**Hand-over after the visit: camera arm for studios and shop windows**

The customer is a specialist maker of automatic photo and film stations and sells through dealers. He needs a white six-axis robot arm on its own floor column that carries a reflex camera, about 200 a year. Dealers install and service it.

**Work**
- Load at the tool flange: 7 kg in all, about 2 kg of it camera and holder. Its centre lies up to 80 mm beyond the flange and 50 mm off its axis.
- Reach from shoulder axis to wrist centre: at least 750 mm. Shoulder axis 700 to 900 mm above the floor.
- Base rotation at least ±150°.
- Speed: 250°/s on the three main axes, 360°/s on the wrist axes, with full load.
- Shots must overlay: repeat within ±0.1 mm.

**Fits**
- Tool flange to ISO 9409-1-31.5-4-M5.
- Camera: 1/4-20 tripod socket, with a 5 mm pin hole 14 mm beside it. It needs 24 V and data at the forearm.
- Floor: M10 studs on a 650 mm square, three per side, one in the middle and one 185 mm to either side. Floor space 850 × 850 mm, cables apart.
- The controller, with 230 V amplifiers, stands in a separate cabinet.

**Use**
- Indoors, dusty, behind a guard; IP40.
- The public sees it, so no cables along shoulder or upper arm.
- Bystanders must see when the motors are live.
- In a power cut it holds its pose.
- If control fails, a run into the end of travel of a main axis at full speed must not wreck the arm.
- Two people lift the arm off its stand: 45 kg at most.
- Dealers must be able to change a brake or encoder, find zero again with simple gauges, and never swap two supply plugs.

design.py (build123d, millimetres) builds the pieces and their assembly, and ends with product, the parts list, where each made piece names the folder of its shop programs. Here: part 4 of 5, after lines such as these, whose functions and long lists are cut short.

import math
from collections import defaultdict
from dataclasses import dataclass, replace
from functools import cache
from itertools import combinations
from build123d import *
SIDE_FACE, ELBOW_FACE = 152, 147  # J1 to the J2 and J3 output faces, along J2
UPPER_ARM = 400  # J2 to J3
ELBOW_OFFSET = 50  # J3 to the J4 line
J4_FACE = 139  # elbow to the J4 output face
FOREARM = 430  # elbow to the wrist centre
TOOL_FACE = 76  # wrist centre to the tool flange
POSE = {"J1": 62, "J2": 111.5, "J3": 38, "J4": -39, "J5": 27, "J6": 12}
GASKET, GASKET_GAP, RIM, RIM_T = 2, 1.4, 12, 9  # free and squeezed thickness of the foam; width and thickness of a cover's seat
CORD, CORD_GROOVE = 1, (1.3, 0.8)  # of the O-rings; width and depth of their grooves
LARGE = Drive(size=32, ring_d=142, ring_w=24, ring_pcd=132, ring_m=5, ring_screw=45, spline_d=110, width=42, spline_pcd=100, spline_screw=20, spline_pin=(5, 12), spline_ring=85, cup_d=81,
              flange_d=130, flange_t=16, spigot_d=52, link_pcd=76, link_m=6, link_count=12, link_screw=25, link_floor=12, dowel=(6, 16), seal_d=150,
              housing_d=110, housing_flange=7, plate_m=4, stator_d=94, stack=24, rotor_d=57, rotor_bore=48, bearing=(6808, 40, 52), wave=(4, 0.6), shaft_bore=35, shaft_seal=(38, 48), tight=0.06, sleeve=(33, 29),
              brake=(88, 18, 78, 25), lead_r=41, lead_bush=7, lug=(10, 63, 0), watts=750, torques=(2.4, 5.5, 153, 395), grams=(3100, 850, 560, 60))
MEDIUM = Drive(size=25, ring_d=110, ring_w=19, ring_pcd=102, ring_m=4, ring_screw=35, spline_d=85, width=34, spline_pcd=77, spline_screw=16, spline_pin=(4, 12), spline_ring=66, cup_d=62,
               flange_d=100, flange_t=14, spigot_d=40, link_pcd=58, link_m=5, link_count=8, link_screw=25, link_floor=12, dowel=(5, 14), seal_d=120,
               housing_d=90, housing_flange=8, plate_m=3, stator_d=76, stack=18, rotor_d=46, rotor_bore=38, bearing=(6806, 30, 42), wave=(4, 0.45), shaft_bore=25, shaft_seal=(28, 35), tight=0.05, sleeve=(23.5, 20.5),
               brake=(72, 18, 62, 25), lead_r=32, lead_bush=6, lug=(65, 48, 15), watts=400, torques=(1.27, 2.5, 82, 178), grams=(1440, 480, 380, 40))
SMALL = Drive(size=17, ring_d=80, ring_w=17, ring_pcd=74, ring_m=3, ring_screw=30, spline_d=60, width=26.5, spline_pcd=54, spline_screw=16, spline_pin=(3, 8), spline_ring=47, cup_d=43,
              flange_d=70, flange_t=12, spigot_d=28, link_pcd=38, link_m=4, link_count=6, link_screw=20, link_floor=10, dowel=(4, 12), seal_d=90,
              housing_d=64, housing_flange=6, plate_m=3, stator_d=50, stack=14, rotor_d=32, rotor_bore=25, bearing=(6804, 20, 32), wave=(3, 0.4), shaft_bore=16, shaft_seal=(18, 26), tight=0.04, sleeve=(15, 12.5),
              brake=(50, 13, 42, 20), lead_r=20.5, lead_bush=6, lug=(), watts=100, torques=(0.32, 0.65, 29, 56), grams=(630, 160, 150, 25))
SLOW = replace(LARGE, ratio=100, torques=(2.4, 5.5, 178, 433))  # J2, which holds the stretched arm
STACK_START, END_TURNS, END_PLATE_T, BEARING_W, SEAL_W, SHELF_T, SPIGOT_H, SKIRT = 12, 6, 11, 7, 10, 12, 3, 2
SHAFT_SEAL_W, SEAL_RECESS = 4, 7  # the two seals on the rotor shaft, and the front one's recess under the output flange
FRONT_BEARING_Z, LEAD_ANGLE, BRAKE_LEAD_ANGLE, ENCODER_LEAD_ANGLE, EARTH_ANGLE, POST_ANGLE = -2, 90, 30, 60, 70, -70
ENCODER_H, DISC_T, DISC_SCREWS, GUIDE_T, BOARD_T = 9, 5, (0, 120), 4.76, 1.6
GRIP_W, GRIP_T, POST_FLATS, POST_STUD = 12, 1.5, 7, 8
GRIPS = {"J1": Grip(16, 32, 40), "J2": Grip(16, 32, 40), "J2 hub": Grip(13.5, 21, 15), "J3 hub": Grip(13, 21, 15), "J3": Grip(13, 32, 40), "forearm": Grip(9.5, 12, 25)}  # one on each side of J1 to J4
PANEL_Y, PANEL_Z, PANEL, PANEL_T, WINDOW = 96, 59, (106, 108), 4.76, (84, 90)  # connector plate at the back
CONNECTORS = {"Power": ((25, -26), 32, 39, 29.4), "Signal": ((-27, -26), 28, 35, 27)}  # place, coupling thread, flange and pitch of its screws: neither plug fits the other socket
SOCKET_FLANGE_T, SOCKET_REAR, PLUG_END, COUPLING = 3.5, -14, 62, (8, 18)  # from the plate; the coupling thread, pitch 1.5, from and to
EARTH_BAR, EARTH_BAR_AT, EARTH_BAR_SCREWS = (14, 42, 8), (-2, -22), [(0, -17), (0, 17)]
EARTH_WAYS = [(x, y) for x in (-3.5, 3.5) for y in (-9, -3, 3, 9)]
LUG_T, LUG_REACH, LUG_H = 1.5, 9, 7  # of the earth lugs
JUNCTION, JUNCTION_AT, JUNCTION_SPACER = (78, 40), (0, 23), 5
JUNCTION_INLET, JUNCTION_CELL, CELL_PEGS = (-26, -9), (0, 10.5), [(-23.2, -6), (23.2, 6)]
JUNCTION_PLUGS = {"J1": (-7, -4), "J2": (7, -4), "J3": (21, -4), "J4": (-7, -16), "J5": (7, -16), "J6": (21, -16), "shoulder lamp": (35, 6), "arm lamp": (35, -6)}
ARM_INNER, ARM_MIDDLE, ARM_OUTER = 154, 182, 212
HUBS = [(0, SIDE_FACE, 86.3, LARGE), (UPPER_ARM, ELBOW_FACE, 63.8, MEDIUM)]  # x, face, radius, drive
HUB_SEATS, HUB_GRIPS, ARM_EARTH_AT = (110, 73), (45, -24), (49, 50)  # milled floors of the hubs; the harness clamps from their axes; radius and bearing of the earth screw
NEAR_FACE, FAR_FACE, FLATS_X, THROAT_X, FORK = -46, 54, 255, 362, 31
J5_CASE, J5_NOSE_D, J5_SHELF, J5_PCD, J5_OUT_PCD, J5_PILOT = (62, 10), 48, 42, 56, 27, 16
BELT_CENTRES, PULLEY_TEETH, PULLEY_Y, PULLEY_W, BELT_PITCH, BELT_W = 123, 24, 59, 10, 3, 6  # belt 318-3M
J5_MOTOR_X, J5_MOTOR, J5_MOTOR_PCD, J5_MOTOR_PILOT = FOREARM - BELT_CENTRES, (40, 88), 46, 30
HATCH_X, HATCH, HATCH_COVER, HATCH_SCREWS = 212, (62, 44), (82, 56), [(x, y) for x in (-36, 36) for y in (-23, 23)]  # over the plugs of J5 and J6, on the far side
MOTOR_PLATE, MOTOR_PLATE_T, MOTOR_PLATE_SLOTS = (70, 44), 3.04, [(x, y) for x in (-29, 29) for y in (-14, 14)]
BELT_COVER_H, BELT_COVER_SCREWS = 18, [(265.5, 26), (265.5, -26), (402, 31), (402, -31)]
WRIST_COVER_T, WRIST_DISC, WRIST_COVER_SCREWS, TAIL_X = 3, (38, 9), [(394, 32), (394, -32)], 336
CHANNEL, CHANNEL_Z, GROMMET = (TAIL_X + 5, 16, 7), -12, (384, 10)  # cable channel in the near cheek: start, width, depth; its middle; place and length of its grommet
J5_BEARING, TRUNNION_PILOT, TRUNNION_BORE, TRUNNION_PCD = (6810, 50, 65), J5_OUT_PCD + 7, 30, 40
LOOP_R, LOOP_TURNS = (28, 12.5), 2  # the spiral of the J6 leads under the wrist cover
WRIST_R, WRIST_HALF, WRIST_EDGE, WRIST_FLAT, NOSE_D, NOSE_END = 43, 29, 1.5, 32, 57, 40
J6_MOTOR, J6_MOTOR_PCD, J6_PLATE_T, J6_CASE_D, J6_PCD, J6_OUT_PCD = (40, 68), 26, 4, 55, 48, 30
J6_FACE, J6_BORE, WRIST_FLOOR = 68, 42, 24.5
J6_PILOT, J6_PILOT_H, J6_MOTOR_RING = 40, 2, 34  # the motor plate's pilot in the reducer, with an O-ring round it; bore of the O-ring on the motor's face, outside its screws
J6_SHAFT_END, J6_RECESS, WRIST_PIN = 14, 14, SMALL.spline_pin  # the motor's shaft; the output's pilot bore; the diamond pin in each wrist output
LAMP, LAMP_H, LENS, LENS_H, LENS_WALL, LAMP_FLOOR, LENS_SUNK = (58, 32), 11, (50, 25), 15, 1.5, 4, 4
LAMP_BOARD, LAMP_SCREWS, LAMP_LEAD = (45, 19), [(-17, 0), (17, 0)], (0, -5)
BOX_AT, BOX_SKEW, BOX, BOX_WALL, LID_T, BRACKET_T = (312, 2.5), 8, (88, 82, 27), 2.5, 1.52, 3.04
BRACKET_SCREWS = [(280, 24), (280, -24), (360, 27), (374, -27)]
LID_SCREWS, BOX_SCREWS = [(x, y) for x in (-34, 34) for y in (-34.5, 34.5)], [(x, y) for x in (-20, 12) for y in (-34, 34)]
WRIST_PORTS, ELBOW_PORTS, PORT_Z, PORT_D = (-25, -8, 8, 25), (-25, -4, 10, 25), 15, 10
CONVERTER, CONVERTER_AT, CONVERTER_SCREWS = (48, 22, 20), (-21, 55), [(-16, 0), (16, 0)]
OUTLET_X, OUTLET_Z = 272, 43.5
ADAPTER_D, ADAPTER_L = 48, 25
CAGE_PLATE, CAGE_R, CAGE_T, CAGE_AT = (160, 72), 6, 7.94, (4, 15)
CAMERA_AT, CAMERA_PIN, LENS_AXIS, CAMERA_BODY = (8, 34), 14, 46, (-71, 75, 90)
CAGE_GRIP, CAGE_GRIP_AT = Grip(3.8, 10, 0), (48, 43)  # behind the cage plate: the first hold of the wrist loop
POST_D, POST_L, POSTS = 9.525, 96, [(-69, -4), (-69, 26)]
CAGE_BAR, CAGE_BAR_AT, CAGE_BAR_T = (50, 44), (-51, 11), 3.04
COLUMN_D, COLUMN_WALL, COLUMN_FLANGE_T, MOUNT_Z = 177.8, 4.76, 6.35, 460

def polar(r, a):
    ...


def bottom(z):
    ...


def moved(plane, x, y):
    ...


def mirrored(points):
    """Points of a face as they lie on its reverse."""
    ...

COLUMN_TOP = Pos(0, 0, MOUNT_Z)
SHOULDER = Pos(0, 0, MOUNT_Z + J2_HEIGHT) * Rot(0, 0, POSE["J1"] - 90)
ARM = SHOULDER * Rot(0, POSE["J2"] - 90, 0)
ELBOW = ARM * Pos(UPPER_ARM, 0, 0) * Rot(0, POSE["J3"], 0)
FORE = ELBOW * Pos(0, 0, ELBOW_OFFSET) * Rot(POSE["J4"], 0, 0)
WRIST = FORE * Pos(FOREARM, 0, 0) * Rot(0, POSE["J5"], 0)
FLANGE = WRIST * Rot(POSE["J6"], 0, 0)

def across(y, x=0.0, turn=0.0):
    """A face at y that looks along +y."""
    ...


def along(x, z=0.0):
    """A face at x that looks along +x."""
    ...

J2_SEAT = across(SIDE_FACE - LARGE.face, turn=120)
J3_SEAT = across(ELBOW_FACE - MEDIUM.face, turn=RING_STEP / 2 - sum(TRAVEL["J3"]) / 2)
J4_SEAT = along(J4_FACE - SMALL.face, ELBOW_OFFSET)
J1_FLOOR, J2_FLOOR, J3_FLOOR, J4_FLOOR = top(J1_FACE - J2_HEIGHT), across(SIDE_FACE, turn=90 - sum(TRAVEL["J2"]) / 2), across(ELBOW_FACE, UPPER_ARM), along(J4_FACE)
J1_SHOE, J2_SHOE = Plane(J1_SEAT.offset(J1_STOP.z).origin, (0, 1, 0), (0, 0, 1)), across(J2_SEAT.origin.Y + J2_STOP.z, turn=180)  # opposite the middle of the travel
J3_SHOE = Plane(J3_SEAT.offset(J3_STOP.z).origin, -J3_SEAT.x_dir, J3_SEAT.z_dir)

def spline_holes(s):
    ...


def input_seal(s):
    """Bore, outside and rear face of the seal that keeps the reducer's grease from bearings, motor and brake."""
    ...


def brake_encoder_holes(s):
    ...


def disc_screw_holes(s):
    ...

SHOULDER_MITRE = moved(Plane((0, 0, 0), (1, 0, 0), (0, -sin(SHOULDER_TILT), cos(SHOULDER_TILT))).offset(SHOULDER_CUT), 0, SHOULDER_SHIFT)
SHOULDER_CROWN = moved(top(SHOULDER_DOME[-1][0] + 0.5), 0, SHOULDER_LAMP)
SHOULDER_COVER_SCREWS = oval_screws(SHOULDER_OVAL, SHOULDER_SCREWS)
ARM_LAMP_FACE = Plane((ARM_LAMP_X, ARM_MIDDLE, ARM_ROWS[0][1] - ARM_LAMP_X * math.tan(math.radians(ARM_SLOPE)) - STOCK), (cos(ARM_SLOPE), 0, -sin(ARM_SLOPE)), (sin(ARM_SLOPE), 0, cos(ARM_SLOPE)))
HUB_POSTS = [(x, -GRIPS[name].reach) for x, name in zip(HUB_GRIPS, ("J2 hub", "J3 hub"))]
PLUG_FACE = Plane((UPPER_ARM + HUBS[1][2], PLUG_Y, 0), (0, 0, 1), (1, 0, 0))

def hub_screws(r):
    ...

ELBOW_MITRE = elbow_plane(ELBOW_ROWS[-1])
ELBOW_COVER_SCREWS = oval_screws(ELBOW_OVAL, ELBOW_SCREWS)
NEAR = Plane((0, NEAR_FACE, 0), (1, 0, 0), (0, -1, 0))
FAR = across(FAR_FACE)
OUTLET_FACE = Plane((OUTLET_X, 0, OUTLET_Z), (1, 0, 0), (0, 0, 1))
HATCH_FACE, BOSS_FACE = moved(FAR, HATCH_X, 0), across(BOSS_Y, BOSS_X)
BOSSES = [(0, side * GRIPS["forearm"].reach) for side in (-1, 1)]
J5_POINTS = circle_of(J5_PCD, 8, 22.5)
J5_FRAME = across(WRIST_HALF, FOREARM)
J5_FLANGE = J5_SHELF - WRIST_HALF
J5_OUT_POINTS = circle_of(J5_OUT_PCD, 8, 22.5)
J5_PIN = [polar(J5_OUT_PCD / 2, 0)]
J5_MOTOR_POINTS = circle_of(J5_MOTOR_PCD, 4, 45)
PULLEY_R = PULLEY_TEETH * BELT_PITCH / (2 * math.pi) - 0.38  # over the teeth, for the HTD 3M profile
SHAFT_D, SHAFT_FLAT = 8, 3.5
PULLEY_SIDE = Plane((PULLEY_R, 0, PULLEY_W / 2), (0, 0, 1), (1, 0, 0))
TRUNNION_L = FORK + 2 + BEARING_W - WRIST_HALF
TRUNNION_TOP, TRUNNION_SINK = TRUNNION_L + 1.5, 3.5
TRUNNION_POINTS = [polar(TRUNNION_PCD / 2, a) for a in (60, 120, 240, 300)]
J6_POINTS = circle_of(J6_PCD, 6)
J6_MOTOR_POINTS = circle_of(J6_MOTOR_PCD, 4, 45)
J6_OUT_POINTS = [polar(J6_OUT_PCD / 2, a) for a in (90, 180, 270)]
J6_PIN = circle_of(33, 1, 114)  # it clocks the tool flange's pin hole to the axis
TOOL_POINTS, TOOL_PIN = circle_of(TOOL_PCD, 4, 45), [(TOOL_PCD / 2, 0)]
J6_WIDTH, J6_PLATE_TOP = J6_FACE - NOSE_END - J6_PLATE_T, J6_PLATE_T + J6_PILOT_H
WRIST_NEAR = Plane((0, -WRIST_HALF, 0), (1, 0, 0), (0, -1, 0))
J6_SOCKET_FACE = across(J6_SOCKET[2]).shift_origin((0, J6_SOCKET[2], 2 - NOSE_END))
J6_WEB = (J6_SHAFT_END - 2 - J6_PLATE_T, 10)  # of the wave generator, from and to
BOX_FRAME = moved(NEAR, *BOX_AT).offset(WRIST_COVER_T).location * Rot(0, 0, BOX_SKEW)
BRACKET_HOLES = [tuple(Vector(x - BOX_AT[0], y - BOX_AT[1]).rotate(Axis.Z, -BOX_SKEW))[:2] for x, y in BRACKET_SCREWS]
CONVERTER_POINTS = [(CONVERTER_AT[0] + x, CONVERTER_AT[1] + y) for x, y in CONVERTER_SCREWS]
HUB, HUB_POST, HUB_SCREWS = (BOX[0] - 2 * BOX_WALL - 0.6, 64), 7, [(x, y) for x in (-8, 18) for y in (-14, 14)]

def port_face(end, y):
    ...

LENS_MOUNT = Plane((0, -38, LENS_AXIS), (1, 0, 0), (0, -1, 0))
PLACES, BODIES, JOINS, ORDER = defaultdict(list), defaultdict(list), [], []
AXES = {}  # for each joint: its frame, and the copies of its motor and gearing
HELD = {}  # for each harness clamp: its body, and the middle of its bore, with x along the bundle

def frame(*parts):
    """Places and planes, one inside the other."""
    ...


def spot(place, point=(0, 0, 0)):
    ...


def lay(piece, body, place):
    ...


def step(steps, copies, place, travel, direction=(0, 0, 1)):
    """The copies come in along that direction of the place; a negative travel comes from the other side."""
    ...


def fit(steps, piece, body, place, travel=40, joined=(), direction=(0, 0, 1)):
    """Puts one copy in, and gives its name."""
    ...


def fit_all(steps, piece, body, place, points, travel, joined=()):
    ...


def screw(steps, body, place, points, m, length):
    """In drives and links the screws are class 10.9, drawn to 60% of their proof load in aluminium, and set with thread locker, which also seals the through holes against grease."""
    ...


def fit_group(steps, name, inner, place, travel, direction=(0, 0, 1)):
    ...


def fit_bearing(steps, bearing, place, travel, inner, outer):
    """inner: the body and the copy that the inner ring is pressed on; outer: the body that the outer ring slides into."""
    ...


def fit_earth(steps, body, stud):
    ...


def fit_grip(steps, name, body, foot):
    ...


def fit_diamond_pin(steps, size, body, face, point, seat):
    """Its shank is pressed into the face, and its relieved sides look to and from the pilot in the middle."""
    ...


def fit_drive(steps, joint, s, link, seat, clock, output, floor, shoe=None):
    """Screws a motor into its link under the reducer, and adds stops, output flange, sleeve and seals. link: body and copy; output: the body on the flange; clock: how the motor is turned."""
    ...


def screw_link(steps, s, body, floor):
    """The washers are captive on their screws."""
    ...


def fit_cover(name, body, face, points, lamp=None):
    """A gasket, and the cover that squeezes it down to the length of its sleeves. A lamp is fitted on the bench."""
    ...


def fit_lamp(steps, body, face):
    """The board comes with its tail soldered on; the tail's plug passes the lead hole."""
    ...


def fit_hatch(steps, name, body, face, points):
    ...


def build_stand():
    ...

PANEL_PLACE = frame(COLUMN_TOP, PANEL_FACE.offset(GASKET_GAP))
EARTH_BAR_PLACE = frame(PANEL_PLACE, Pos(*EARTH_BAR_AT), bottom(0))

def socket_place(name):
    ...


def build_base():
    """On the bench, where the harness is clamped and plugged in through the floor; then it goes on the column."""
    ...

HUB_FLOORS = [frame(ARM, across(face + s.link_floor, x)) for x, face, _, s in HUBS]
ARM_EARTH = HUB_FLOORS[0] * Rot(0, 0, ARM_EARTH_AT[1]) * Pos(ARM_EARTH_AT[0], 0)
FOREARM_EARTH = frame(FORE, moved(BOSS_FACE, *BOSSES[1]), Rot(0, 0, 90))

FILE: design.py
def build_arm():
    shoulder = fit(ORDER, "Shoulder", "shoulder", SHOULDER)
    screw_link(ORDER, LARGE, "shoulder", frame(SHOULDER, J1_FLOOR))
    fit_drive(ORDER, "J2", SLOW, ("shoulder", shoulder), frame(SHOULDER, J2_SEAT), 0, "upper arm", frame(ARM, J2_FLOOR), frame(SHOULDER, J2_SHOE))
    fit(ORDER, "Upper arm", "upper arm", ARM, 30, direction=(0, 1, 0))
    screw_link(ORDER, LARGE, "upper arm", frame(ARM, J2_FLOOR))
    fit_earth(ORDER, "upper arm", ARM_EARTH)
    fit_grip(ORDER, "J2 hub", "upper arm", HUB_FLOORS[0] * Pos(*HUB_POSTS[0]))
    bench = []
    elbow = fit(bench, "Elbow", "elbow", ELBOW)
    fit_drive(bench, "J4", SMALL, ("elbow", elbow), frame(ELBOW, J4_SEAT), -60, "forearm", frame(FORE, J4_FLOOR))
    fit_drive(bench, "J3", MEDIUM, ("elbow", elbow), frame(ELBOW, J3_SEAT), -60, "upper arm", frame(ARM, J3_FLOOR), frame(ELBOW, J3_SHOE))
    fit_group(ORDER, "elbow", bench, ARM, -30, (0, 1, 0))
    screw_link(ORDER, MEDIUM, "upper arm", frame(ARM, J3_FLOOR))
    fit_grip(ORDER, "J3 hub", "upper arm", HUB_FLOORS[1] * Pos(*HUB_POSTS[1]))
    forearm = fit(ORDER, "Forearm", "forearm", FORE, 20, direction=(1, 0, 0))
    screw_link(ORDER, SMALL, "forearm", frame(FORE, J4_FLOOR))
    fit_earth(ORDER, "forearm", FOREARM_EARTH)
    fit_grip(ORDER, "forearm", "forearm", frame(FORE, moved(BOSS_FACE, *BOSSES[0])))
    fit(ORDER, "Throat plug", "forearm", frame(FORE, along(THROAT_X)), 15, (forearm, "press"))
    fit(ORDER, "Channel grommet", "forearm", frame(FORE, moved(NEAR, GROMMET[0], CHANNEL_Z)), 10, (forearm, "press"))


def fit_pulley(steps, body, place):
    pulley = fit(steps, "Pulley", body, place, 20)
    fit(steps, "Set screw M3x5", body, frame(place, PULLEY_SIDE.offset(SHAFT_FLAT + 5 - PULLEY_R)), 10)
    return pulley


def build_wrist():
    fit(ORDER, "Wrist housing", "wrist", WRIST, 100, direction=(1, 0, 0))
    case, out = frame(FORE, J5_FRAME), frame(WRIST, across(WRIST_HALF))
    unit = [lay("J5 reducer case", "forearm", case), lay("J5 reducer output", "wrist", out), lay("J5 reducer input", "J5 input", case)]
    pinned = []
    step(pinned, unit, case, 0)
    fit_diamond_pin(pinned, WRIST_PIN, "wrist", frame(out, bottom(0)), *J5_PIN, unit[1])
    fit_group(ORDER, "J5 reducer", pinned, case, 40)
    screw(ORDER, "forearm", case * Pos(0, 0, J5_FLANGE + J5_CASE[1]), J5_POINTS, 3, 16)
    screw(ORDER, "wrist", frame(out, bottom(WRIST_FLOOR - WRIST_HALF)), J5_OUT_POINTS, 3, 10)
    side, carrier = frame(WRIST, WRIST_NEAR), []
    trunnion = fit(carrier, "Trunnion", "wrist", side)
    fit_bearing(carrier, J5_BEARING, side * Pos(0, 0, TRUNNION_L - BEARING_W), -20, ("wrist", trunnion), "forearm")
    fit_group(ORDER, "trunnion", carrier, side, 30)
    screw(ORDER, "wrist", side * Pos(0, 0, TRUNNION_TOP - TRUNNION_SINK), TRUNNION_POINTS, 3, 16)
    motor, bench = frame(FORE, moved(FAR, J5_MOTOR_X, 0)), []
    servo = [lay("J5 motor", "forearm", motor), lay("J5 motor rotor", "J5 rotor", motor)]
    step(bench, servo, motor, 0)
    fit(bench, "J5 motor plate", "forearm", motor, 20)
    screw(bench, "forearm", motor * Pos(0, 0, MOTOR_PLATE_T), J5_MOTOR_POINTS, 3, 8)
    driver = fit_pulley(bench, "J5 rotor", motor * Pos(0, 0, PULLEY_Y - FAR_FACE))
    fit_group(ORDER, "J5 motor", bench, motor, 100)
    screw(ORDER, "forearm", motor * Pos(0, 0, MOTOR_PLATE_T), MOTOR_PLATE_SLOTS, 3, 10)
    driven = fit_pulley(ORDER, "J5 input", frame(FORE, across(PULLEY_Y, FOREARM)))
    belt = lay("Belt", "forearm", frame(FORE, across(PULLEY_Y + (PULLEY_W - BELT_W) / 2, FOREARM - BELT_CENTRES / 2)))
    ORDER.append({"put": [belt], "in_place": "wound"})  # an endless belt, slipped on with the second pulley before the motor is slid tight
    AXES["J5"] = dict(motor=motor, input=case, by=servo, gear=[unit[2], unit[1]], pulleys=[driver, driven], belt=belt)

    nose, bench = frame(WRIST, along(NOSE_END)), []
    motor, rear, out = nose * Pos(0, 0, -2), nose * Pos(0, 0, J6_PLATE_T), frame(FLANGE, along(NOSE_END + J6_PLATE_T))
    servo = [lay("J6 motor", "wrist", motor), lay("J6 motor rotor", "J6 rotor", motor)]
    fit(bench, "J6 motor plate", "wrist", nose)
    fit(bench, f"O-ring {J6_MOTOR_RING}", "wrist", motor * Pos(0, 0, CORD_GROOVE[1] / 2), -10)
    step(bench, servo, motor, -25)
    screw(bench, "wrist", rear * Pos(0, 0, -2.2), J6_MOTOR_POINTS, 3, 8)
    fit_group(ORDER, "J6 motor", bench, nose, 80)
    fit(ORDER, "J6 plug", "wrist", frame(motor, J6_SOCKET_FACE), 30, (servo[0], "press"))  # its latch is left off
    fit(ORDER, f"O-ring {J6_PILOT}", "wrist", rear * Pos(0, 0, CORD_GROOVE[1] / 2), 10)
    unit = [lay("J6 reducer case", "wrist", rear), lay("J6 reducer output", "flange", out), lay("J6 wave generator", "J6 rotor", rear)]
    step(ORDER, unit, nose, 20)
    screw(ORDER, "J6 rotor", rear * Pos(0, 0, J6_WEB[1]), [(0, 0)], 3, 8)
    screw(ORDER, "wrist", rear * Pos(0, 0, J6_WIDTH - 4.2), J6_POINTS, 3, 30)
    fit_diamond_pin(ORDER, WRIST_PIN, "flange", out * Pos(0, 0, J6_WIDTH), *J6_PIN, unit[1])
    fit(ORDER, f"O-ring {J6_RECESS - 2 * CORD}", "flange", out * Pos(0, 0, J6_WIDTH - 2 - CORD_GROOVE[1] / 2), 10)
    fit(ORDER, "Tool flange", "flange", frame(FLANGE, along(J6_FACE)), 15)
    screw(ORDER, "flange", frame(FLANGE, along(TOOL_FACE - 4.2)), J6_OUT_POINTS, 4, 10)
    AXES["J6"] = dict(motor=motor, by=servo, gear=[unit[2], unit[1]])


SHOULDER_LAMP_FACE = frame(SHOULDER, SHOULDER_MITRE.offset(GASKET_GAP), SHOULDER_CROWN)


def close_covers():
    fit_cover("Shoulder", "shoulder", frame(SHOULDER, SHOULDER_MITRE), SHOULDER_COVER_SCREWS, SHOULDER_LAMP_FACE)
    fit_lamp(ORDER, "upper arm", frame(ARM, ARM_LAMP_FACE))
    for name, (x, _, r, _) in zip(("J2 hub", "J3 hub"), HUBS):
        fit_cover(name, "upper arm", frame(ARM, across(ARM_OUTER, x)), hub_screws(r))
    fit(ORDER, "Blanking plug", "upper arm", frame(ARM, PLUG_FACE), 15)
    fit_cover("Elbow", "elbow", frame(ELBOW, ELBOW_MITRE), ELBOW_COVER_SCREWS)
    fit_cover("Belt", "forearm", frame(FORE, FAR), BELT_COVER_SCREWS)
    fit(ORDER, "Wrist cover", "forearm", frame(FORE, NEAR), 20)
    fit_all(ORDER, "Button screw M3x8", "forearm", frame(FORE, NEAR.offset(WRIST_COVER_T)), WRIST_COVER_SCREWS, 15)
    fit(ORDER, "Outlet", "forearm", frame(FORE, OUTLET_FACE), 15)
    fit_hatch(ORDER, "Hatch cover", "forearm", frame(FORE, HATCH_FACE), HATCH_SCREWS)


TRAY = FORE * BOX_FRAME * Pos(0, 0, BRACKET_T)
PLUGGED = [(1, WRIST_PORTS[-1])] + [(-1, y) for y in ELBOW_PORTS]


def build_box():
    f, place, bench = "forearm", FORE * BOX_FRAME, []
    fit_all(ORDER, "Spacer 3", f, frame(FORE, NEAR), BRACKET_SCREWS[:2], 10)
    fit(bench, "Box plate", f, place)
    fit(bench, "Converter", f, TRAY * Pos(*CONVERTER_AT), 20)
    screw(bench, f, frame(place, bottom(0)), mirrored(CONVERTER_POINTS), 3, 8)
    fit_group(ORDER, "box plate", bench, place, 20)
    screw(ORDER, f, TRAY, BRACKET_HOLES, 4, 12)
    tray = fit(ORDER, "Box tray", f, TRAY, 30)
    fit_all(ORDER, "Insert", f, TRAY * Pos(0, 0, HUB_POST), HUB_SCREWS, 10, (tray, "press"))
    fit_all(ORDER, "Insert", f, TRAY * Pos(0, 0, BOX[2]), LID_SCREWS, 10, (tray, "press"))
    fit_all(ORDER, "Button screw M3x6", f, TRAY * Pos(0, 0, BOX_WALL), BOX_SCREWS, 15)
    hub = fit(ORDER, "Camera hub", f, TRAY * Pos(0, 0, HUB_POST), 30)
    fit_all(ORDER, "Button screw M3x6", f, TRAY * Pos(0, 0, HUB_POST + BOARD_T), HUB_SCREWS, 15)
    fit(ORDER, "Box lid", f, TRAY * Pos(0, 0, BOX[2]), 35)
    fit_all(ORDER, "Button screw M3x6", f, TRAY * Pos(0, 0, BOX[2] + LID_T), LID_SCREWS, 15)
    for port in PLUGGED:
        fit(ORDER, "Lead plug", f, frame(TRAY, port_face(*port).offset(-BOX_WALL - 0.3)), 15, (hub, "press"))  # its push-pull latch is left off


TOOL = frame(FLANGE, along(TOOL_FACE), Rot(0, 0, 180))

CAGE = TOOL * Pos(0, 0, ADAPTER_L)
CAMERA = CAGE * Pos(*CAMERA_AT, CAGE_T)


def build_camera():
    f, pinned, cage = "flange", [], []
    place = TOOL * Rot(0, 0, 180)
    adapter = fit(pinned, "Camera adapter", f, place)
    fit_all(pinned, "Dowel 5x12", f, frame(place, bottom(6)), TOOL_PIN, 15, (adapter, "press"))
    fit_group(ORDER, "adapter", pinned, TOOL, 20)
    deck = fit(cage, "Cage plate", f, CAGE)
    fit_all(cage, "Dowel 5x12", f, CAGE * Pos(*CAMERA_AT), [(CAMERA_PIN, 0)], 15, (deck, "press"))
    fit_all(cage, "Cage post", f, CAGE * Pos(0, 0, CAGE_T), POSTS, 15)
    screw(cage, f, frame(CAGE, bottom(0)), mirrored(POSTS), 4, 16)
    fit_grip(cage, "cage", f, frame(CAGE, Pos(*CAGE_GRIP_AT), bottom(0), Rot(0, 0, -90)))
    fit_group(ORDER, "cage", cage, TOOL, 20)
    screw(ORDER, f, CAGE * Pos(0, 0, CAGE_T - 5.2), TOOL_POINTS, 5, 35)
    step(ORDER, [lay("Camera", f, CAMERA), lay("Camera lens", f, frame(CAMERA, LENS_MOUNT))], TOOL, 110)
    fit_all(ORDER, "Camera screw", f, frame(CAGE, bottom(0)), mirrored([CAMERA_AT]), 14)
    fit(ORDER, "Cage bar", f, CAGE * Pos(0, 0, CAGE_T + POST_L), 20)
    screw(ORDER, f, CAGE * Pos(0, 0, CAGE_T + POST_L + CAGE_BAR_T), POSTS, 4, 10)


def build():
    build_stand()
    build_base()
    build_arm()
    build_wrist()
    close_covers()
    build_box()
    build_camera()


def copies(piece, shape):
    return [place * shape for place in PLACES[piece]]


# ================================================================ cables
CAMERA_LINE, LAMP_LINE, ENCODER_LINE, BRAKE_LINE, EARTH_LINE, SENSOR_LINE = 4, 2.5, 3, 2.5, 2.5, 1.2
MOTOR_LINE = {"J1": 5, "J2": 5, "J3": 4, "J4": 4, "J5": 4, "J6": 4}
LAST_GRIP = {"J2": "J2", "J3": "J3", "J4": "J3", "J5": "forearm", "J6": "forearm"}
CHEEK_Y, CHANNEL_Y, PLUG_LENGTH = -37, NEAR_FACE + CHANNEL[2] / 2, 11
FLOOR_LOOP = [(72, 140), (76, 185), (76, 230), (76, 275), (76, 320)]  # radius and bearing of the harness's service loop, on which the connector plate comes 150 off its pad
LEADS = {  # those that pass J1: diameter, finish, and the last clamp that holds them
    **{f"{joint} motor": (MOTOR_LINE[joint], "orange rubber", last) for joint, last in LAST_GRIP.items()},
    **{f"{joint} encoder": (ENCODER_LINE, "#6a4a9c rubber", last) for joint, last in LAST_GRIP.items()},
    **{f"{joint} brake": (BRAKE_LINE, "black rubber", LAST_GRIP[joint]) for joint in ("J2", "J3", "J4")},
    **{f"{name} earth": (EARTH_LINE, "green rubber", last) for name, last in (("J2", "J2"), ("arm", "J2 hub"), ("J3", "J3"))},
    "shoulder lamp": (LAMP_LINE, "red rubber", "J2"), "arm lamp": (LAMP_LINE, "red rubber", "J2 hub"), "camera": (CAMERA_LINE, "blue rubber", "forearm")}


def corners(body, place, *points):
    return [(body, Vector(spot(place, point))) for point in points]


def fore(*points):
    return corners("forearm", FORE, *points)


def cable(d, finish, run, radius=24):
    """A cable through these corners, each rounded as widely as its neighbours allow."""
    legs = [b - a for (_, a), (_, b) in zip(run, run[1:])]
    slopes = [0.0, *(math.tan(math.radians(u.get_angle(v)) / 2) for u, v in zip(legs, legs[1:])), 0.0]
    room = [leg.length / max(a + b, 1e-9) for leg, a, b in zip(legs, slopes, slopes[1:])]
    through = [(*run[0], legs[0])]
    for k, (body, corner) in enumerate(run[1:-1], 1):
        reach = min(radius, room[k - 1], room[k]) * slopes[k]
        for point, leg in ((corner - legs[k - 1].normalized() * reach, legs[k - 1]), (corner + legs[k].normalized() * reach, legs[k])):
            if (point - through[-1][1]).length > 2:
                through.append((body, point, leg))
    through = [p for p in through if (p[1] - run[-1][1]).length > 2] + [(*run[-1], legs[-1])]
    return {"d": d, "finish": finish, "through": [[body, [round(v, 2) for v in point], [round(v, 4) for v in leg.normalized()]] for body, point, leg in through]}


def draped(d, finish, run):
    """A cable that hangs in a smooth curve through these points."""
    points = [point for _, point in run]
    ways = [points[min(k + 1, len(points) - 1)] - points[max(k - 1, 0)] for k in range(len(points))]
    return {"d": d, "finish": finish, "through": [[body, [round(v, 2) for v in point], [round(v, 4) for v in along_it.normalized()]] for (body, point), along_it in zip(run, ways)]}


@cache
def lanes(clamp):
    """Where each lead lies in a clamp: side by side, as its cushion squeezes them together."""
    order = list(GRIPS)
    index = order.index(clamp)
    start = lanes(order[index - 1]) if index else {name: polar(1.4 * math.sqrt(k + 0.5), 137.5 * k) for k, name in enumerate(LEADS)}
    at = {name: complex(*start[name]) for name, (_, _, last) in LEADS.items() if order.index(last) >= index}
    for _ in range(300):
        for a, b in combinations(at, 2):
            apart = at[a] - at[b]
            push = apart * max((LEADS[a][0] + LEADS[b][0]) / 2 / abs(apart) - 1, 0) / 2
            at[a], at[b] = at[a] + push, at[b] - push
        at = {name: p * min(1, (GRIPS[clamp].bore - LEADS[name][0]) / 2 / abs(p)) for name, p in at.items()}
    return {name: (p.real, p.imag) for name, p in at.items()}


def gripped(clamp, *along_it):
    return corners(*HELD[clamp], *[(x, 0, 0) for x in along_it])


@cache
def harness_way():
    """The middle of the harness, as the corners up to and through each clamp, and those after it. Each of J1 to J4 twists only the stretch between two clamps."""
    half = GRIP_W / 2
    large, medium = (math.sqrt(s.earth_r ** 2 - GRIPS[joint].reach ** 2) for joint, s in (("J1", LARGE), ("J3", MEDIUM)))
    low = gripped("J1", 0)[0][1].Z - MOUNT_Z
    return {
        "J1": (corners("stand", COLUMN_TOP, *[(*polar(*corner), low) for corner in FLOOR_LOOP]) + gripped("J1", -32, -half, half), gripped("J1", large) + corners("stand", COLUMN_TOP, (0, 0, 60))),
        "J2": (corners("shoulder", SHOULDER, (0, 0, -165), (0, 0, -125)) + gripped("J2", -30, -half, half), gripped("J2", large) + corners("shoulder", SHOULDER, (0, 30, 0))),
        "J2 hub": (corners("upper arm", ARM, (0, SIDE_FACE - 2, 0)) + gripped("J2 hub", -HUB_GRIPS[0], -half, half), gripped("J2 hub", 60)),
        "J3 hub": (gripped("J3 hub", -60, -half, half), gripped("J3 hub", -HUB_GRIPS[1]) + corners("upper arm", ARM, (UPPER_ARM, ELBOW_FACE - 2, 0))),
        "J3": (corners("elbow", ELBOW, (0, 40, 0)) + gripped("J3", medium, half, -half), []),
        "forearm": (gripped("J3", medium - ELBOW_OFFSET) + corners("elbow", ELBOW, (24, 0, ELBOW_OFFSET), (45, 0, ELBOW_OFFSET)) + fore((J4_FACE, 0, 0), (J4_FACE + 15, 0, 0)) + gripped("forearm", -18, -half, half), [])}


def trunk(name):
    """The lane of one lead, from the floor of the base to the far side of its last clamp."""
    middle = []
    for clamp, (to, after) in harness_way().items():
        last = clamp == LEADS[name][2]
        middle += [(body, point, lanes(clamp)[name]) for body, point in to + ([] if last else after)]
        if last:
            break
    ways = [(b[1] - a[1]).normalized() for a, b in zip(middle, middle[1:])]
    sides, lane = [Vector(0, 0, 1), ways[0].cross(Vector(0, 0, 1))], []
    for (body, point, (u, v)), before, after in zip(middle, ways[:1] + ways, ways + ways[-1:]):
        mitre = (before + after).normalized()
        shifts = [side - before * (side.dot(mitre) / before.dot(mitre)) for side in sides]
        lane.append((body, point + shifts[0] * u + shifts[1] * v))
        sides = [shift - after * shift.dot(after) for shift in shifts]
    return lane


def from_socket(name, angle):
    """From the back of the power or the signal socket."""
    x, y = polar(6, angle)
    return corners("stand", socket_place(name), (x, y, SOCKET_REAR), (x, y, SOCKET_REAR - 20))


def from_junction(name):
    """From a latching plug on the junction board."""
    x, y = JUNCTION_PLUGS[name]
    return corners("stand", PANEL_PLACE * Pos(*JUNCTION_AT), *[(x, y, -JUNCTION_SPACER - BOARD_T - z) for z in (0, 20)])


def from_earth_bar(way):
    return corners("stand", EARTH_BAR_PLACE, *[(*EARTH_WAYS[way], z) for z in (EARTH_BAR[2] - 3, 26)])


def lead(name, start, straight_on, branch):
    """From the connector plate along the harness; it leaves only after its last clamp."""
    (d, finish, _), lane = LEADS[name], trunk(name)
    (_, before), (body, end) = lane[-2:]
    down = corners("stand", COLUMN_TOP, (-20, 66, 30)) if start[-1][1].Z > MOUNT_Z + PANEL_Z else []
    return cable(d, finish, start + down + lane + [(body, end + (end - before).normalized() * straight_on)] + branch)


def in_line_plug(d, run):
    """A keyed, latching plug in a lead is drawn as a thick stretch of it."""
    return cable(d + 3, "white plastic", run)


def into_motor(joint, r, angle, *heights):
    """The last corners of a lead that reaches a hollow drive from behind."""
    return corners(AXES[joint]["body"], AXES[joint]["motor"], *[(*polar(r, angle), z) for z in heights])


def terminals(s):
    """Radius, bearing and height at which each lead ends on a hollow drive."""
    return {"motor": (s.lead_r, LEAD_ANGLE, s.rear + 1), "brake": (s.brake[0] / 2 - 5, BRAKE_LEAD_ANGLE, s.brake_rear), "encoder": (s.encoder_r + 3.5, ENCODER_LEAD_ANGLE, s.brake_rear - ENCODER_H),
            "earth": (math.hypot(s.earth_r, LUG_REACH), EARTH_ANGLE + math.degrees(math.atan2(LUG_REACH, s.earth_r)), s.back - LUG_H)}


def source(joint, kind):
    number = list(POSE).index(joint)
    if kind == "earth":
        return from_earth_bar(number)
    return from_junction(joint) if kind == "encoder" else from_socket("Power" if kind == "motor" else "Signal", 60 * number)


def sensor_pair(joint):
    """The pair of the winding's sensor leaves the motor's tail for the encoder."""
    s = AXES[joint]["size"]
    r, angle, z = terminals(s)["encoder"]
    return cable(SENSOR_LINE, "white rubber", into_motor(joint, s.lead_r, LEAD_ANGLE, s.brake_rear - 2, z - 10) + into_motor(joint, r, angle - 4, z - 10, z))


def j1_leads():
    """They hang in a loop beside the motor; the plugs of motor and brake lie just behind the window."""
    lines = []
    for k, (kind, (r, angle, z)) in enumerate(terminals(LARGE).items()):
        d, finish, _ = LEADS[f"J2 {kind}"]
        y, high = 66 - 7 * (k // 2), 44 - 8 * (k % 2)
        loop = corners("stand", COLUMN_TOP, (44, 58, 92 - 5 * k), (73, 0, 92 - 5 * k), (73 - 5 * k, 0, 44), (44, y, high))
        plug = corners("stand", COLUMN_TOP, (29, y, high), (29 - PLUG_LENGTH, y, high))
        turn = corners("stand", COLUMN_TOP, (0, y, high)) + into_motor("J1", r, angle, min(z, LARGE.brake_rear) - 6 - 4 * d, z)
        lines += [cable(d, finish, source("J1", kind) + loop + plug + turn), *([in_line_plug(d, plug)] if kind in ("motor", "brake") else [])]
    return lines + [sensor_pair("J1")]


def drive_leads(joint, plug_at, straight_on, loop=()):
    """Of J2, J3 or J4. plug_at: how far behind the brake the plugs of motor and brake begin; loop: corners on the way from the clamp."""
    s, lines = AXES[joint]["size"], []
    plug = s.brake_rear - plug_at - PLUG_LENGTH, s.brake_rear - plug_at
    for kind, (r, angle, z) in terminals(s).items():
        if (name := f"{joint} {kind}") in LEADS:
            d, plugged = LEADS[name][0], kind in ("motor", "brake")
            lines.append(lead(name, source(joint, kind), straight_on, [*loop, *into_motor(joint, r, angle, plug[0] - 3.5 * d, *plug * plugged, z)]))
            lines += [in_line_plug(d, into_motor(joint, r, angle, *plug))] if plugged else []
    return lines + [sensor_pair(joint)]


def j6_loop(high):
    """Open turns under the wrist cover, so high over the cheek, which wind and unwind as J5 turns; then down the trunnion into the side of the plug."""
    (outer, inner), count = LOOP_R, 8 * LOOP_TURNS
    turns = corners("forearm", frame(FORE, moved(NEAR, FOREARM, 0)), *[(*polar(outer + (inner - outer) * k / count, 230 + 45 * k), high) for k in range(count + 1)])
    return turns + corners("wrist", frame(WRIST, NEAR), *[(*polar(inner - 0.3 * k, 293 + 45 * k), high - 3.2 * k - 1) for k in range(6)])


def wrist_leads(kind, k):
    """The motor (k = 0) or encoder (1) leads of J5 and J6. Each bows round the wall to its plug, which lifts out of the hatch; the J6 tail is then free to be drawn out at the wrist."""
    lines, channel_z, side = [], CHANNEL_Z - 3 + 6 * k, J5_MOTOR_X - J5_MOTOR[0] / 2
    for joint, up in (("J5", 1), ("J6", -1)):
        (d, finish, _), z = LEADS[f"{joint} {kind}"], up * (5 + 9 * k)
        bow = fore((HATCH_X, -4 * k, up * (37 - 2 * k)), (HATCH_X - 20, 31 + 2 * k, z + up * 12))
        plug = fore((HATCH_X + 2, 33, z), (HATCH_X + 2 + PLUG_LENGTH, 33, z))
        if joint == "J5":
            tail = fore((HATCH_X + 28, 33, z), (side - 38, -8 - 6 * k, z + 10), (side - 16, 24 - 24 * k, 0), (side, 24 - 24 * k, 0))
        else:
            tail = fore((HATCH_X + 38, 33, z), (HATCH_X + 38, CHEEK_Y, channel_z), (CHANNEL[0] - 1, CHEEK_Y, channel_z), (CHANNEL[0] + 16, CHANNEL_Y, channel_z), (sum(GROMMET), CHANNEL_Y, channel_z))
        line = lead(f"{joint} {kind}", source(joint, kind), 16, bow + plug + tail)
        if joint == "J6":
            line["through"] += draped(d, finish, tail[-1:] + j6_loop(4 * k - 1.5))["through"][1:]
        lines += [line, in_line_plug(d, plug)]
    return lines


def earth_wires():
    """Each wire has a clamp of its own on the bar: two from the power socket, those of J1 to J3 and the upper arm, and the earth cores of the J5 and J6 cables. J5's core goes on from its plug to the forearm."""
    arm = corners("upper arm", ARM, (75, 192, -12), (62, 196, -36)) + corners("upper arm", ARM_EARTH, *[(0, -LUG_REACH, z) for z in (30, LUG_H)])
    inlets = [corners("stand", socket_place("Power"), (0, y, SOCKET_REAR), (0, y, -26 - PANEL_T)) + from_earth_bar(way)[::-1] for y, way in ((0, 4), (10, 5))]
    cores = [source(joint, "motor")[:1] + [(body, point - Vector(0, 6, 0)) for body, point in source(joint, "motor")[1:]] + from_earth_bar(way)[::-1] for joint, way in (("J5", 6), ("J6", 7))]
    forearm = fore((HATCH_X + 2 + PLUG_LENGTH, 33, 5), (HATCH_X + 24, 33, 5), (HATCH_X + 24, 8, -12)) + corners("forearm", FOREARM_EARTH, *[(0, -LUG_REACH, z) for z in (24, LUG_H)])
    return [lead("arm earth", from_earth_bar(3), 8, arm), *[cable(EARTH_LINE, "green rubber", run) for run in (*inlets, *cores, forearm)]]


def lamp_leads():
    """Each has a plug, and a loop on which the shoulder cover lifts 200 and the arm lamp's plug comes out of the J2 hub."""
    shoulder_loop = corners("shoulder", SHOULDER, (30, -20, -5), (56, -20, -30), (50, -30, -110), (10, -56, -110), (5, -35, -20))
    shoulder_plug = corners("shoulder", SHOULDER_LAMP_FACE, *[(*LAMP_LEAD, z) for z in (-20 - PLUG_LENGTH, -20)])
    arm_loop, arm_plug = corners("upper arm", ARM, (110, 186, 15), (105, 186, 45), (10, 196, 25)), corners("upper arm", ARM, (12, 196, 48), (12 + PLUG_LENGTH, 196, 48))
    lines = []
    for name, body, face, loop, plug, turn in (("shoulder lamp", "shoulder", SHOULDER_LAMP_FACE, shoulder_loop + corners("shoulder", SHOULDER_LAMP_FACE, (*LAMP_LEAD, -42)), shoulder_plug, -12),
                                               ("arm lamp", "upper arm", frame(ARM, ARM_LAMP_FACE), arm_loop + corners("upper arm", ARM, (-8, 196, 48)), arm_plug, -28)):
        lines += [lead(name, from_junction(name), 8, loop + plug + corners(body, face, (*LAMP_LEAD, turn), (*LAMP_LEAD, LAMP_FLOOR))), in_line_plug(LAMP_LINE, plug)]
    return lines


def harness():
    over_j3 = corners("elbow", ELBOW, (10, -28, 48), (22, -24, 12))
    lines = j1_leads() + drive_leads("J2", 4, 10) + drive_leads("J3", 4, 16, over_j3) + drive_leads("J4", 17, 12) + wrist_leads("motor", 0) + wrist_leads("encoder", 1)
    lines.append(lead("camera", from_socket("Signal", 270), 30, fore((OUTLET_X, 0, 10), (OUTLET_X, 0, OUTLET_Z - 7))))
    inlet = corners("stand", PANEL_PLACE * Pos(*JUNCTION_AT), (*JUNCTION_INLET, PANEL_T + SOCKET_REAR - 20), (*JUNCTION_INLET, -JUNCTION_SPACER - BOARD_T))
    return lines + lamp_leads() + earth_wires() + [cable(5, "grey rubber", from_socket("Signal", 300) + inlet)]


# ================================================================ the installer's cables, outside
WRAP_PITCH, WRAP_GAP, COIL_D, COIL_R, COIL_PITCH = 13, 1.5, 1.8, 3.5, 6
CAGE_LOOP_START, TIE_W = (91, 20, -58), 4
WRAP_WHITE, SLEEVE_GREY = "#dcdbe2 plastic", "#a9a5a2 plastic"


def flange(*points):
    return corners("flange", FLANGE, *points)


def port(end, y):
    return corners("forearm", frame(TRAY, port_face(end, y)), (0, 0, 21), (0, 0, 27))


def centre_line(run):
    return Edge.make_spline([point for _, point in run])


def spiral(body, line, r, pitch):
    """Points that wind round a centre line, five to a turn."""
    count = round(5 * line.length / pitch)
    side, points = Plane(line @ 0, z_dir=line % 0).x_dir, []
    for k in range(count + 1):
        heading = line % (k / count)
        side = (side - heading * side.dot(heading)).normalized().rotate(Axis((0, 0, 0), heading), 72)
        points.append((body, line @ (k / count) + side * r))
    return points


def wrapped(d, colour, line, *stretches):
    """stretches: (link, from, to); between two of them the bundle gives as the links move. The spiral wrap is drawn as one thick cable, and the dark leads between its turns as a thin one wound round it."""
    marks = [(body, a + (b - a) * k / n) for body, a, b in stretches for n in [math.ceil((b - a) * line.length / 25)] for k in range(n + 1)]
    bundle = {"d": d, "finish": colour, "through": [[body, [round(v, 2) for v in line @ t], [round(v, 4) for v in line % t]] for body, t in marks]}
    return [bundle, *[draped(WRAP_GAP, "black rubber", spiral(body, line.trim(a, b), (d - WRAP_GAP) / 2 + 0.5, WRAP_PITCH)) for body, a, b in stretches]]


def tie(d, body, line, at):
    """A cable tie round a bundle is drawn as a short, thick stretch of it."""
    return cable(d + 2.5, WRAP_WHITE, [(body, line @ at + (line % at) * side * TIE_W / 2) for side in (-1, 1)])


def supply_lines():
    """From the two plugs on the base down to the floor, on their way to the controller."""
    lines = []
    for k, name in enumerate(CONNECTORS):
        slope = Edge.make_line((-130, 165 + 18 * k, 470 - 24 * k), (-510, 158, 127 - 24 * k))
        landing = slope @ 1 + slope % 1 * ((slope @ 1).Z - 7) / -(slope % 1).Z
        lines.append(cable(13, "black rubber", corners("stand", socket_place(name), (0, 0, PLUG_END), (0, 0, 104 + 18 * k)) + [("stand", p) for p in (slope @ 0 - slope % 0 * 30, landing, landing - Vector(60, 0))], 50))
        lines += [*wrapped(17, "#b9b8c4 plastic", slope, ("stand", 0, 1)), tie(17, "stand", slope, 0.7 - 0.03 * k)]
    return lines


def outside_cables():
    """The loops stay slack within the soft limits of the camera."""
    black, root = "black rubber", fore((268, -62, -46))
    side_loop = centre_line(fore((302, -66, -119), (352, -70, -171)) + flange((52, -60, -203), (108, -25, -208), (158, 0, -181), (178, 10, -133), (179, 15, -102)))
    wrist_loop = centre_line(port(*PLUGGED[0])[:1] + fore((402, -74, 42), (426, -76, 26), (454, -74, -27)) + flange((68, -55, -45), (94, -36, -76), (114, -14, -92), (124, 10, -90)))
    cage_loop = centre_line(flange(CAGE_LOOP_START, (84, 0, -58), (98, -42, -22), (106, -48, 24), (98, -44, 65), (82, -32, 98), (86, -25, 124), (110, -27, 124), (132, -32, 104), (143, -32, 90)))
    sleeve = fore((290, 12, -53), (275, 15, -64), (254, 12, -78), (226, 5, -77), (214, -18, -63), (232, -50, -36), (236, -58, 0), (237, -52, 36), (246, -36, 57), (263, -26, 68), (299, -15, 78), (326, -15, 82), (351, -15, 81))
    cord_ends = fore((275, -20, -50)) + flange((104, 30, -88))
    lines = [*supply_lines(), *wrapped(15, WRAP_WHITE, side_loop, ("forearm", 0, 0.3), ("flange", 0.38, 1)), *wrapped(14, WRAP_WHITE, wrist_loop, ("forearm", 0, 0.4), ("flange", 0.52, 1)),
             *wrapped(15, WRAP_WHITE, cage_loop, ("flange", 0, 1)), tie(15, "forearm", side_loop, 0.01), tie(15, "flange", side_loop, 0.92), tie(14, "flange", wrist_loop, 0.75),
             draped(15, SLEEVE_GREY, sleeve), cable(21, SLEEVE_GREY, fore((334, -15, 82), (351, -15, 81))), cable(17, WRAP_WHITE, fore((325, -15, 82), (328, -15, 82))),  # a smooth sleeve, its wide mouth and its tie
             cable(5.5, WRAP_WHITE, fore((196, -55, -64), (209, -55, -79))), cable(9, "nickel", fore((231, -55, -86), (243, -57, -71)))]  # marker sleeve and coupling of a camera lead
    outlet = fore((OUTLET_X - 50, 0, OUTLET_Z + 44), (OUTLET_X - 62, -2, OUTLET_Z + 44))
    converter = corners("forearm", TRAY * Pos(*CONVERTER_AT), *[(-CONVERTER[0] / 2 - x, 0, CONVERTER[2] / 2) for x in (0, 14)])
    return lines + [
        draped(4, black, outlet + fore((170, -25, 82), (142, -55, 51), (156, -75, 10), (194, -78, 0), (224, -76, 16)) + port(-1, ELBOW_PORTS[3])[::-1]),
        draped(4, black, outlet + fore((196, -40, 60), (180, -68, 11), (177, -62, -26), (189, -55, -54), (209, -55, -79), (231, -55, -86), (243, -57, -71), (238, -64, -48)) + port(-1, ELBOW_PORTS[0])[::-1]),
        draped(3.5, black, converter + fore((232, -72, 26), (230, -76, 4)) + port(-1, ELBOW_PORTS[1])[::-1]),
        draped(2, black, port(-1, ELBOW_PORTS[2]) + fore((232, -78, -14), (232, -72, -36), (240, -60, -60), (253, -60, -90), (289, -55, -117), (335, -55, -127), (353, -55, -112), (340, -55, -82), (301, -55, -60)) + root),
        draped(8, black, root + fore((272, -66, -70), (302, -66, -119))),
        draped(3, black, flange((179, 15, -102), (192, 15, -92), (196, 18, -86), (180, 20, -83))),
        draped(3, black, flange((143, -32, 90), (158, -30, 74), (171, -14, 52))),
        draped(COIL_D, black, root + fore((266, -42, -52)) + cord_ends[:1] + spiral("forearm", centre_line(cord_ends).trim(0.25, 0.85), COIL_R, COIL_PITCH) + cord_ends[1:] + flange((126, 38, -94), (140, 38, -83))),
        cable(4, black, flange((124, 10, -90), (128, 42, -94), (110, 72, -88)) + gripped("cage", 28, GRIP_W / 2, -GRIP_W / 2, -12) + flange(CAGE_LOOP_START)),  # the wrist loop hangs free as far as the cage's clamp
        draped(4, black, root + fore((288, -44, -52), (304, -20, -52), (304, 4, -50)) + sleeve[:1]),
        draped(4, black, sleeve[-1:] + fore((374, -15, 62), (388, -15, 76), (372, -15, 96), (356, -10, 92), (392, 0, 84), (408, 20, 62), (408, 36, 41))),  # a spare lead, tied off behind the fork
    ]


# ================================================================ pieces
CAST, BAR, SHEET_ALUMINIUM, STEEL, ALLOY, MOULDED, PRINTED, FOAM = "aluminium A356", "aluminium 6061-T6", "aluminium 5052-H32", "mild steel S235", "alloy steel 42CrMo4", "PC-ABS", "PA12", "foam"
WHITE, BLACK = "#e9e6e2 paint", "black anodised"


def threads(*groups):
    """The tapped holes of a bought unit."""
    return [{"male": False, "d": h.d, "pitch": h.lead, "from": spot(h.face.location, (x, y, 0)), "to": spot(h.face.location, (x, y, -h.depth))} for h in groups for x, y in h.at]


def thread(d, pitch, z0, z1, male=True):
    return {"male": male, "d": d, "pitch": pitch, "from": [0, 0, z0], "to": [0, 0, z1]}


def made(name, material, finish):
    return {name: {"folder": name.lower().replace(" ", "_"), "material": material, "finish": finish}}


def bought(name, what, finish, grams, material="steel", **more):
    return {name: {"bought": what, "finish": finish, "material": material, "grams": round(grams, 2), **more}}


def bearing_pieces(bearing):
    number, bore, outside = bearing
    what = f"sealed ball bearing {number} 2RS, {bore} x {outside} x {BEARING_W}"
    return bought(f"Bearing {number} inner ring", what, "steel", 0.35 * bore) | bought(f"Bearing {number} outer ring", what, "steel", 0.5 * bore)


def connector_pieces(name, rating, grams):
    d = CONNECTORS[name][1]
    return (bought(f"{name} socket", f"round flanged socket, {rating}", "chrome", grams, "aluminium", threads=[thread(d, 1.5, *COUPLING)])
            | bought(f"{name} plug", f"round cable plug, {rating}", "chrome", 1.8 * grams, "aluminium", threads=[thread(d, 1.5, *COUPLING, False)]))


def drive_pieces(s):
    n, (gear, motor, brake, encoder), (number, bore, outside) = s.size, s.grams, s.bearing
    turning, holds, rated, peak = s.torques
    reducer = f"strain wave reducer size {n}, {s.ratio}:1, hat type with crossed-roller bearing, {rated} N m, {peak} N m peak"
    servo = f"frameless servo motor {s.stator_d} x {s.stack}, 230 V {s.watts} W, {turning} N m, potted, with a PT1000 in its winding as thermal protector"
    holding = f"spring-applied holding brake {s.brake[0]} mm with splined hub, {holds} N m, 24 V 8 W"
    sensing = f"inductive absolute ring encoder, bore {bore - 2} with set screws, 19 bits, counts turns on a 3.6 V cell, RS-485, temperature input, 5 V 0.6 W"
    flange = (ALLOY, "blackened steel") if n == LARGE.size else ("aluminium 7075-T6", "aluminium")
    return {**made(f"Motor housing {n}", BAR, "aluminium"), **made(f"End plate {n}", BAR, "aluminium"), **made(f"Rotor shaft {n}", ALLOY, "steel"), **made(f"Sleeve guide {n}", BAR, BLACK),
            **made(f"Output flange {n}", *flange), **made(f"Cable sleeve {n}", "acetal (POM)", "white plastic"),
            **bought(f"Flexspline {s.gear}", reducer, "steel", 0.42 * gear), **bought(f"Circular spline {s.gear}", reducer, "steel", 0.48 * gear, threads=threads(spline_holes(s))),
            **bought(f"Wave generator {s.gear}", reducer, "steel", 0.1 * gear),
            **bought("Diamond pin {}x{}".format(*s.spline_pin), "diamond locating pin {} x {}, straight, head g6, shank m6, hardened and ground".format(*s.spline_pin), "steel", 0.005 * s.spline_pin[0] ** 2 * s.spline_pin[1]),
            **bought(f"Stator {n}", servo, "black plastic", 0.82 * motor), **bought(f"Rotor {n}", servo, "blackened steel", 0.18 * motor),
            **bought(f"Brake {n}", holding, "blackened steel", 0.92 * brake, threads=threads(brake_encoder_holes(s))), **bought(f"Brake disc {n}", holding, "steel", 0.04 * brake),
            **bought(f"Brake hub {n}", holding, "steel", 0.04 * brake), **bearing_pieces(s.bearing),
            **bought(f"Wave washer {n}", f"wave spring washer for a {outside} mm bearing, {s.wave[0]} waves", "blackened steel", 0.07 * outside * s.wave[1], "spring steel", flexible=True),
            **bought(f"Encoder {n}", sensing, "aluminium", 0.6 * encoder, "aluminium"), **bought(f"Encoder disc {n}", sensing, "green plastic", 0.4 * encoder, "aluminium", threads=threads(*disc_screw_holes(s))),
            **bought(f"Shaft seal {n}", "radial shaft seal {} x {} x {}, FKM".format(*s.shaft_seal, SHAFT_SEAL_W), "brown rubber", 0.08 * s.shaft_seal[1], "rubber FKM"),
            **bought(f"Input seal {n}", "radial shaft seal {} x {} x {}, FKM".format(*input_seal(s)[:2], SHAFT_SEAL_W), "brown rubber", 0.08 * outside, "rubber FKM"),
            **bought(f"Seal {n}", f"radial shaft seal {s.flange_d} x {s.seal_d} x {SEAL_W}", "black rubber", 0.4 * s.seal_d, "rubber NBR")}
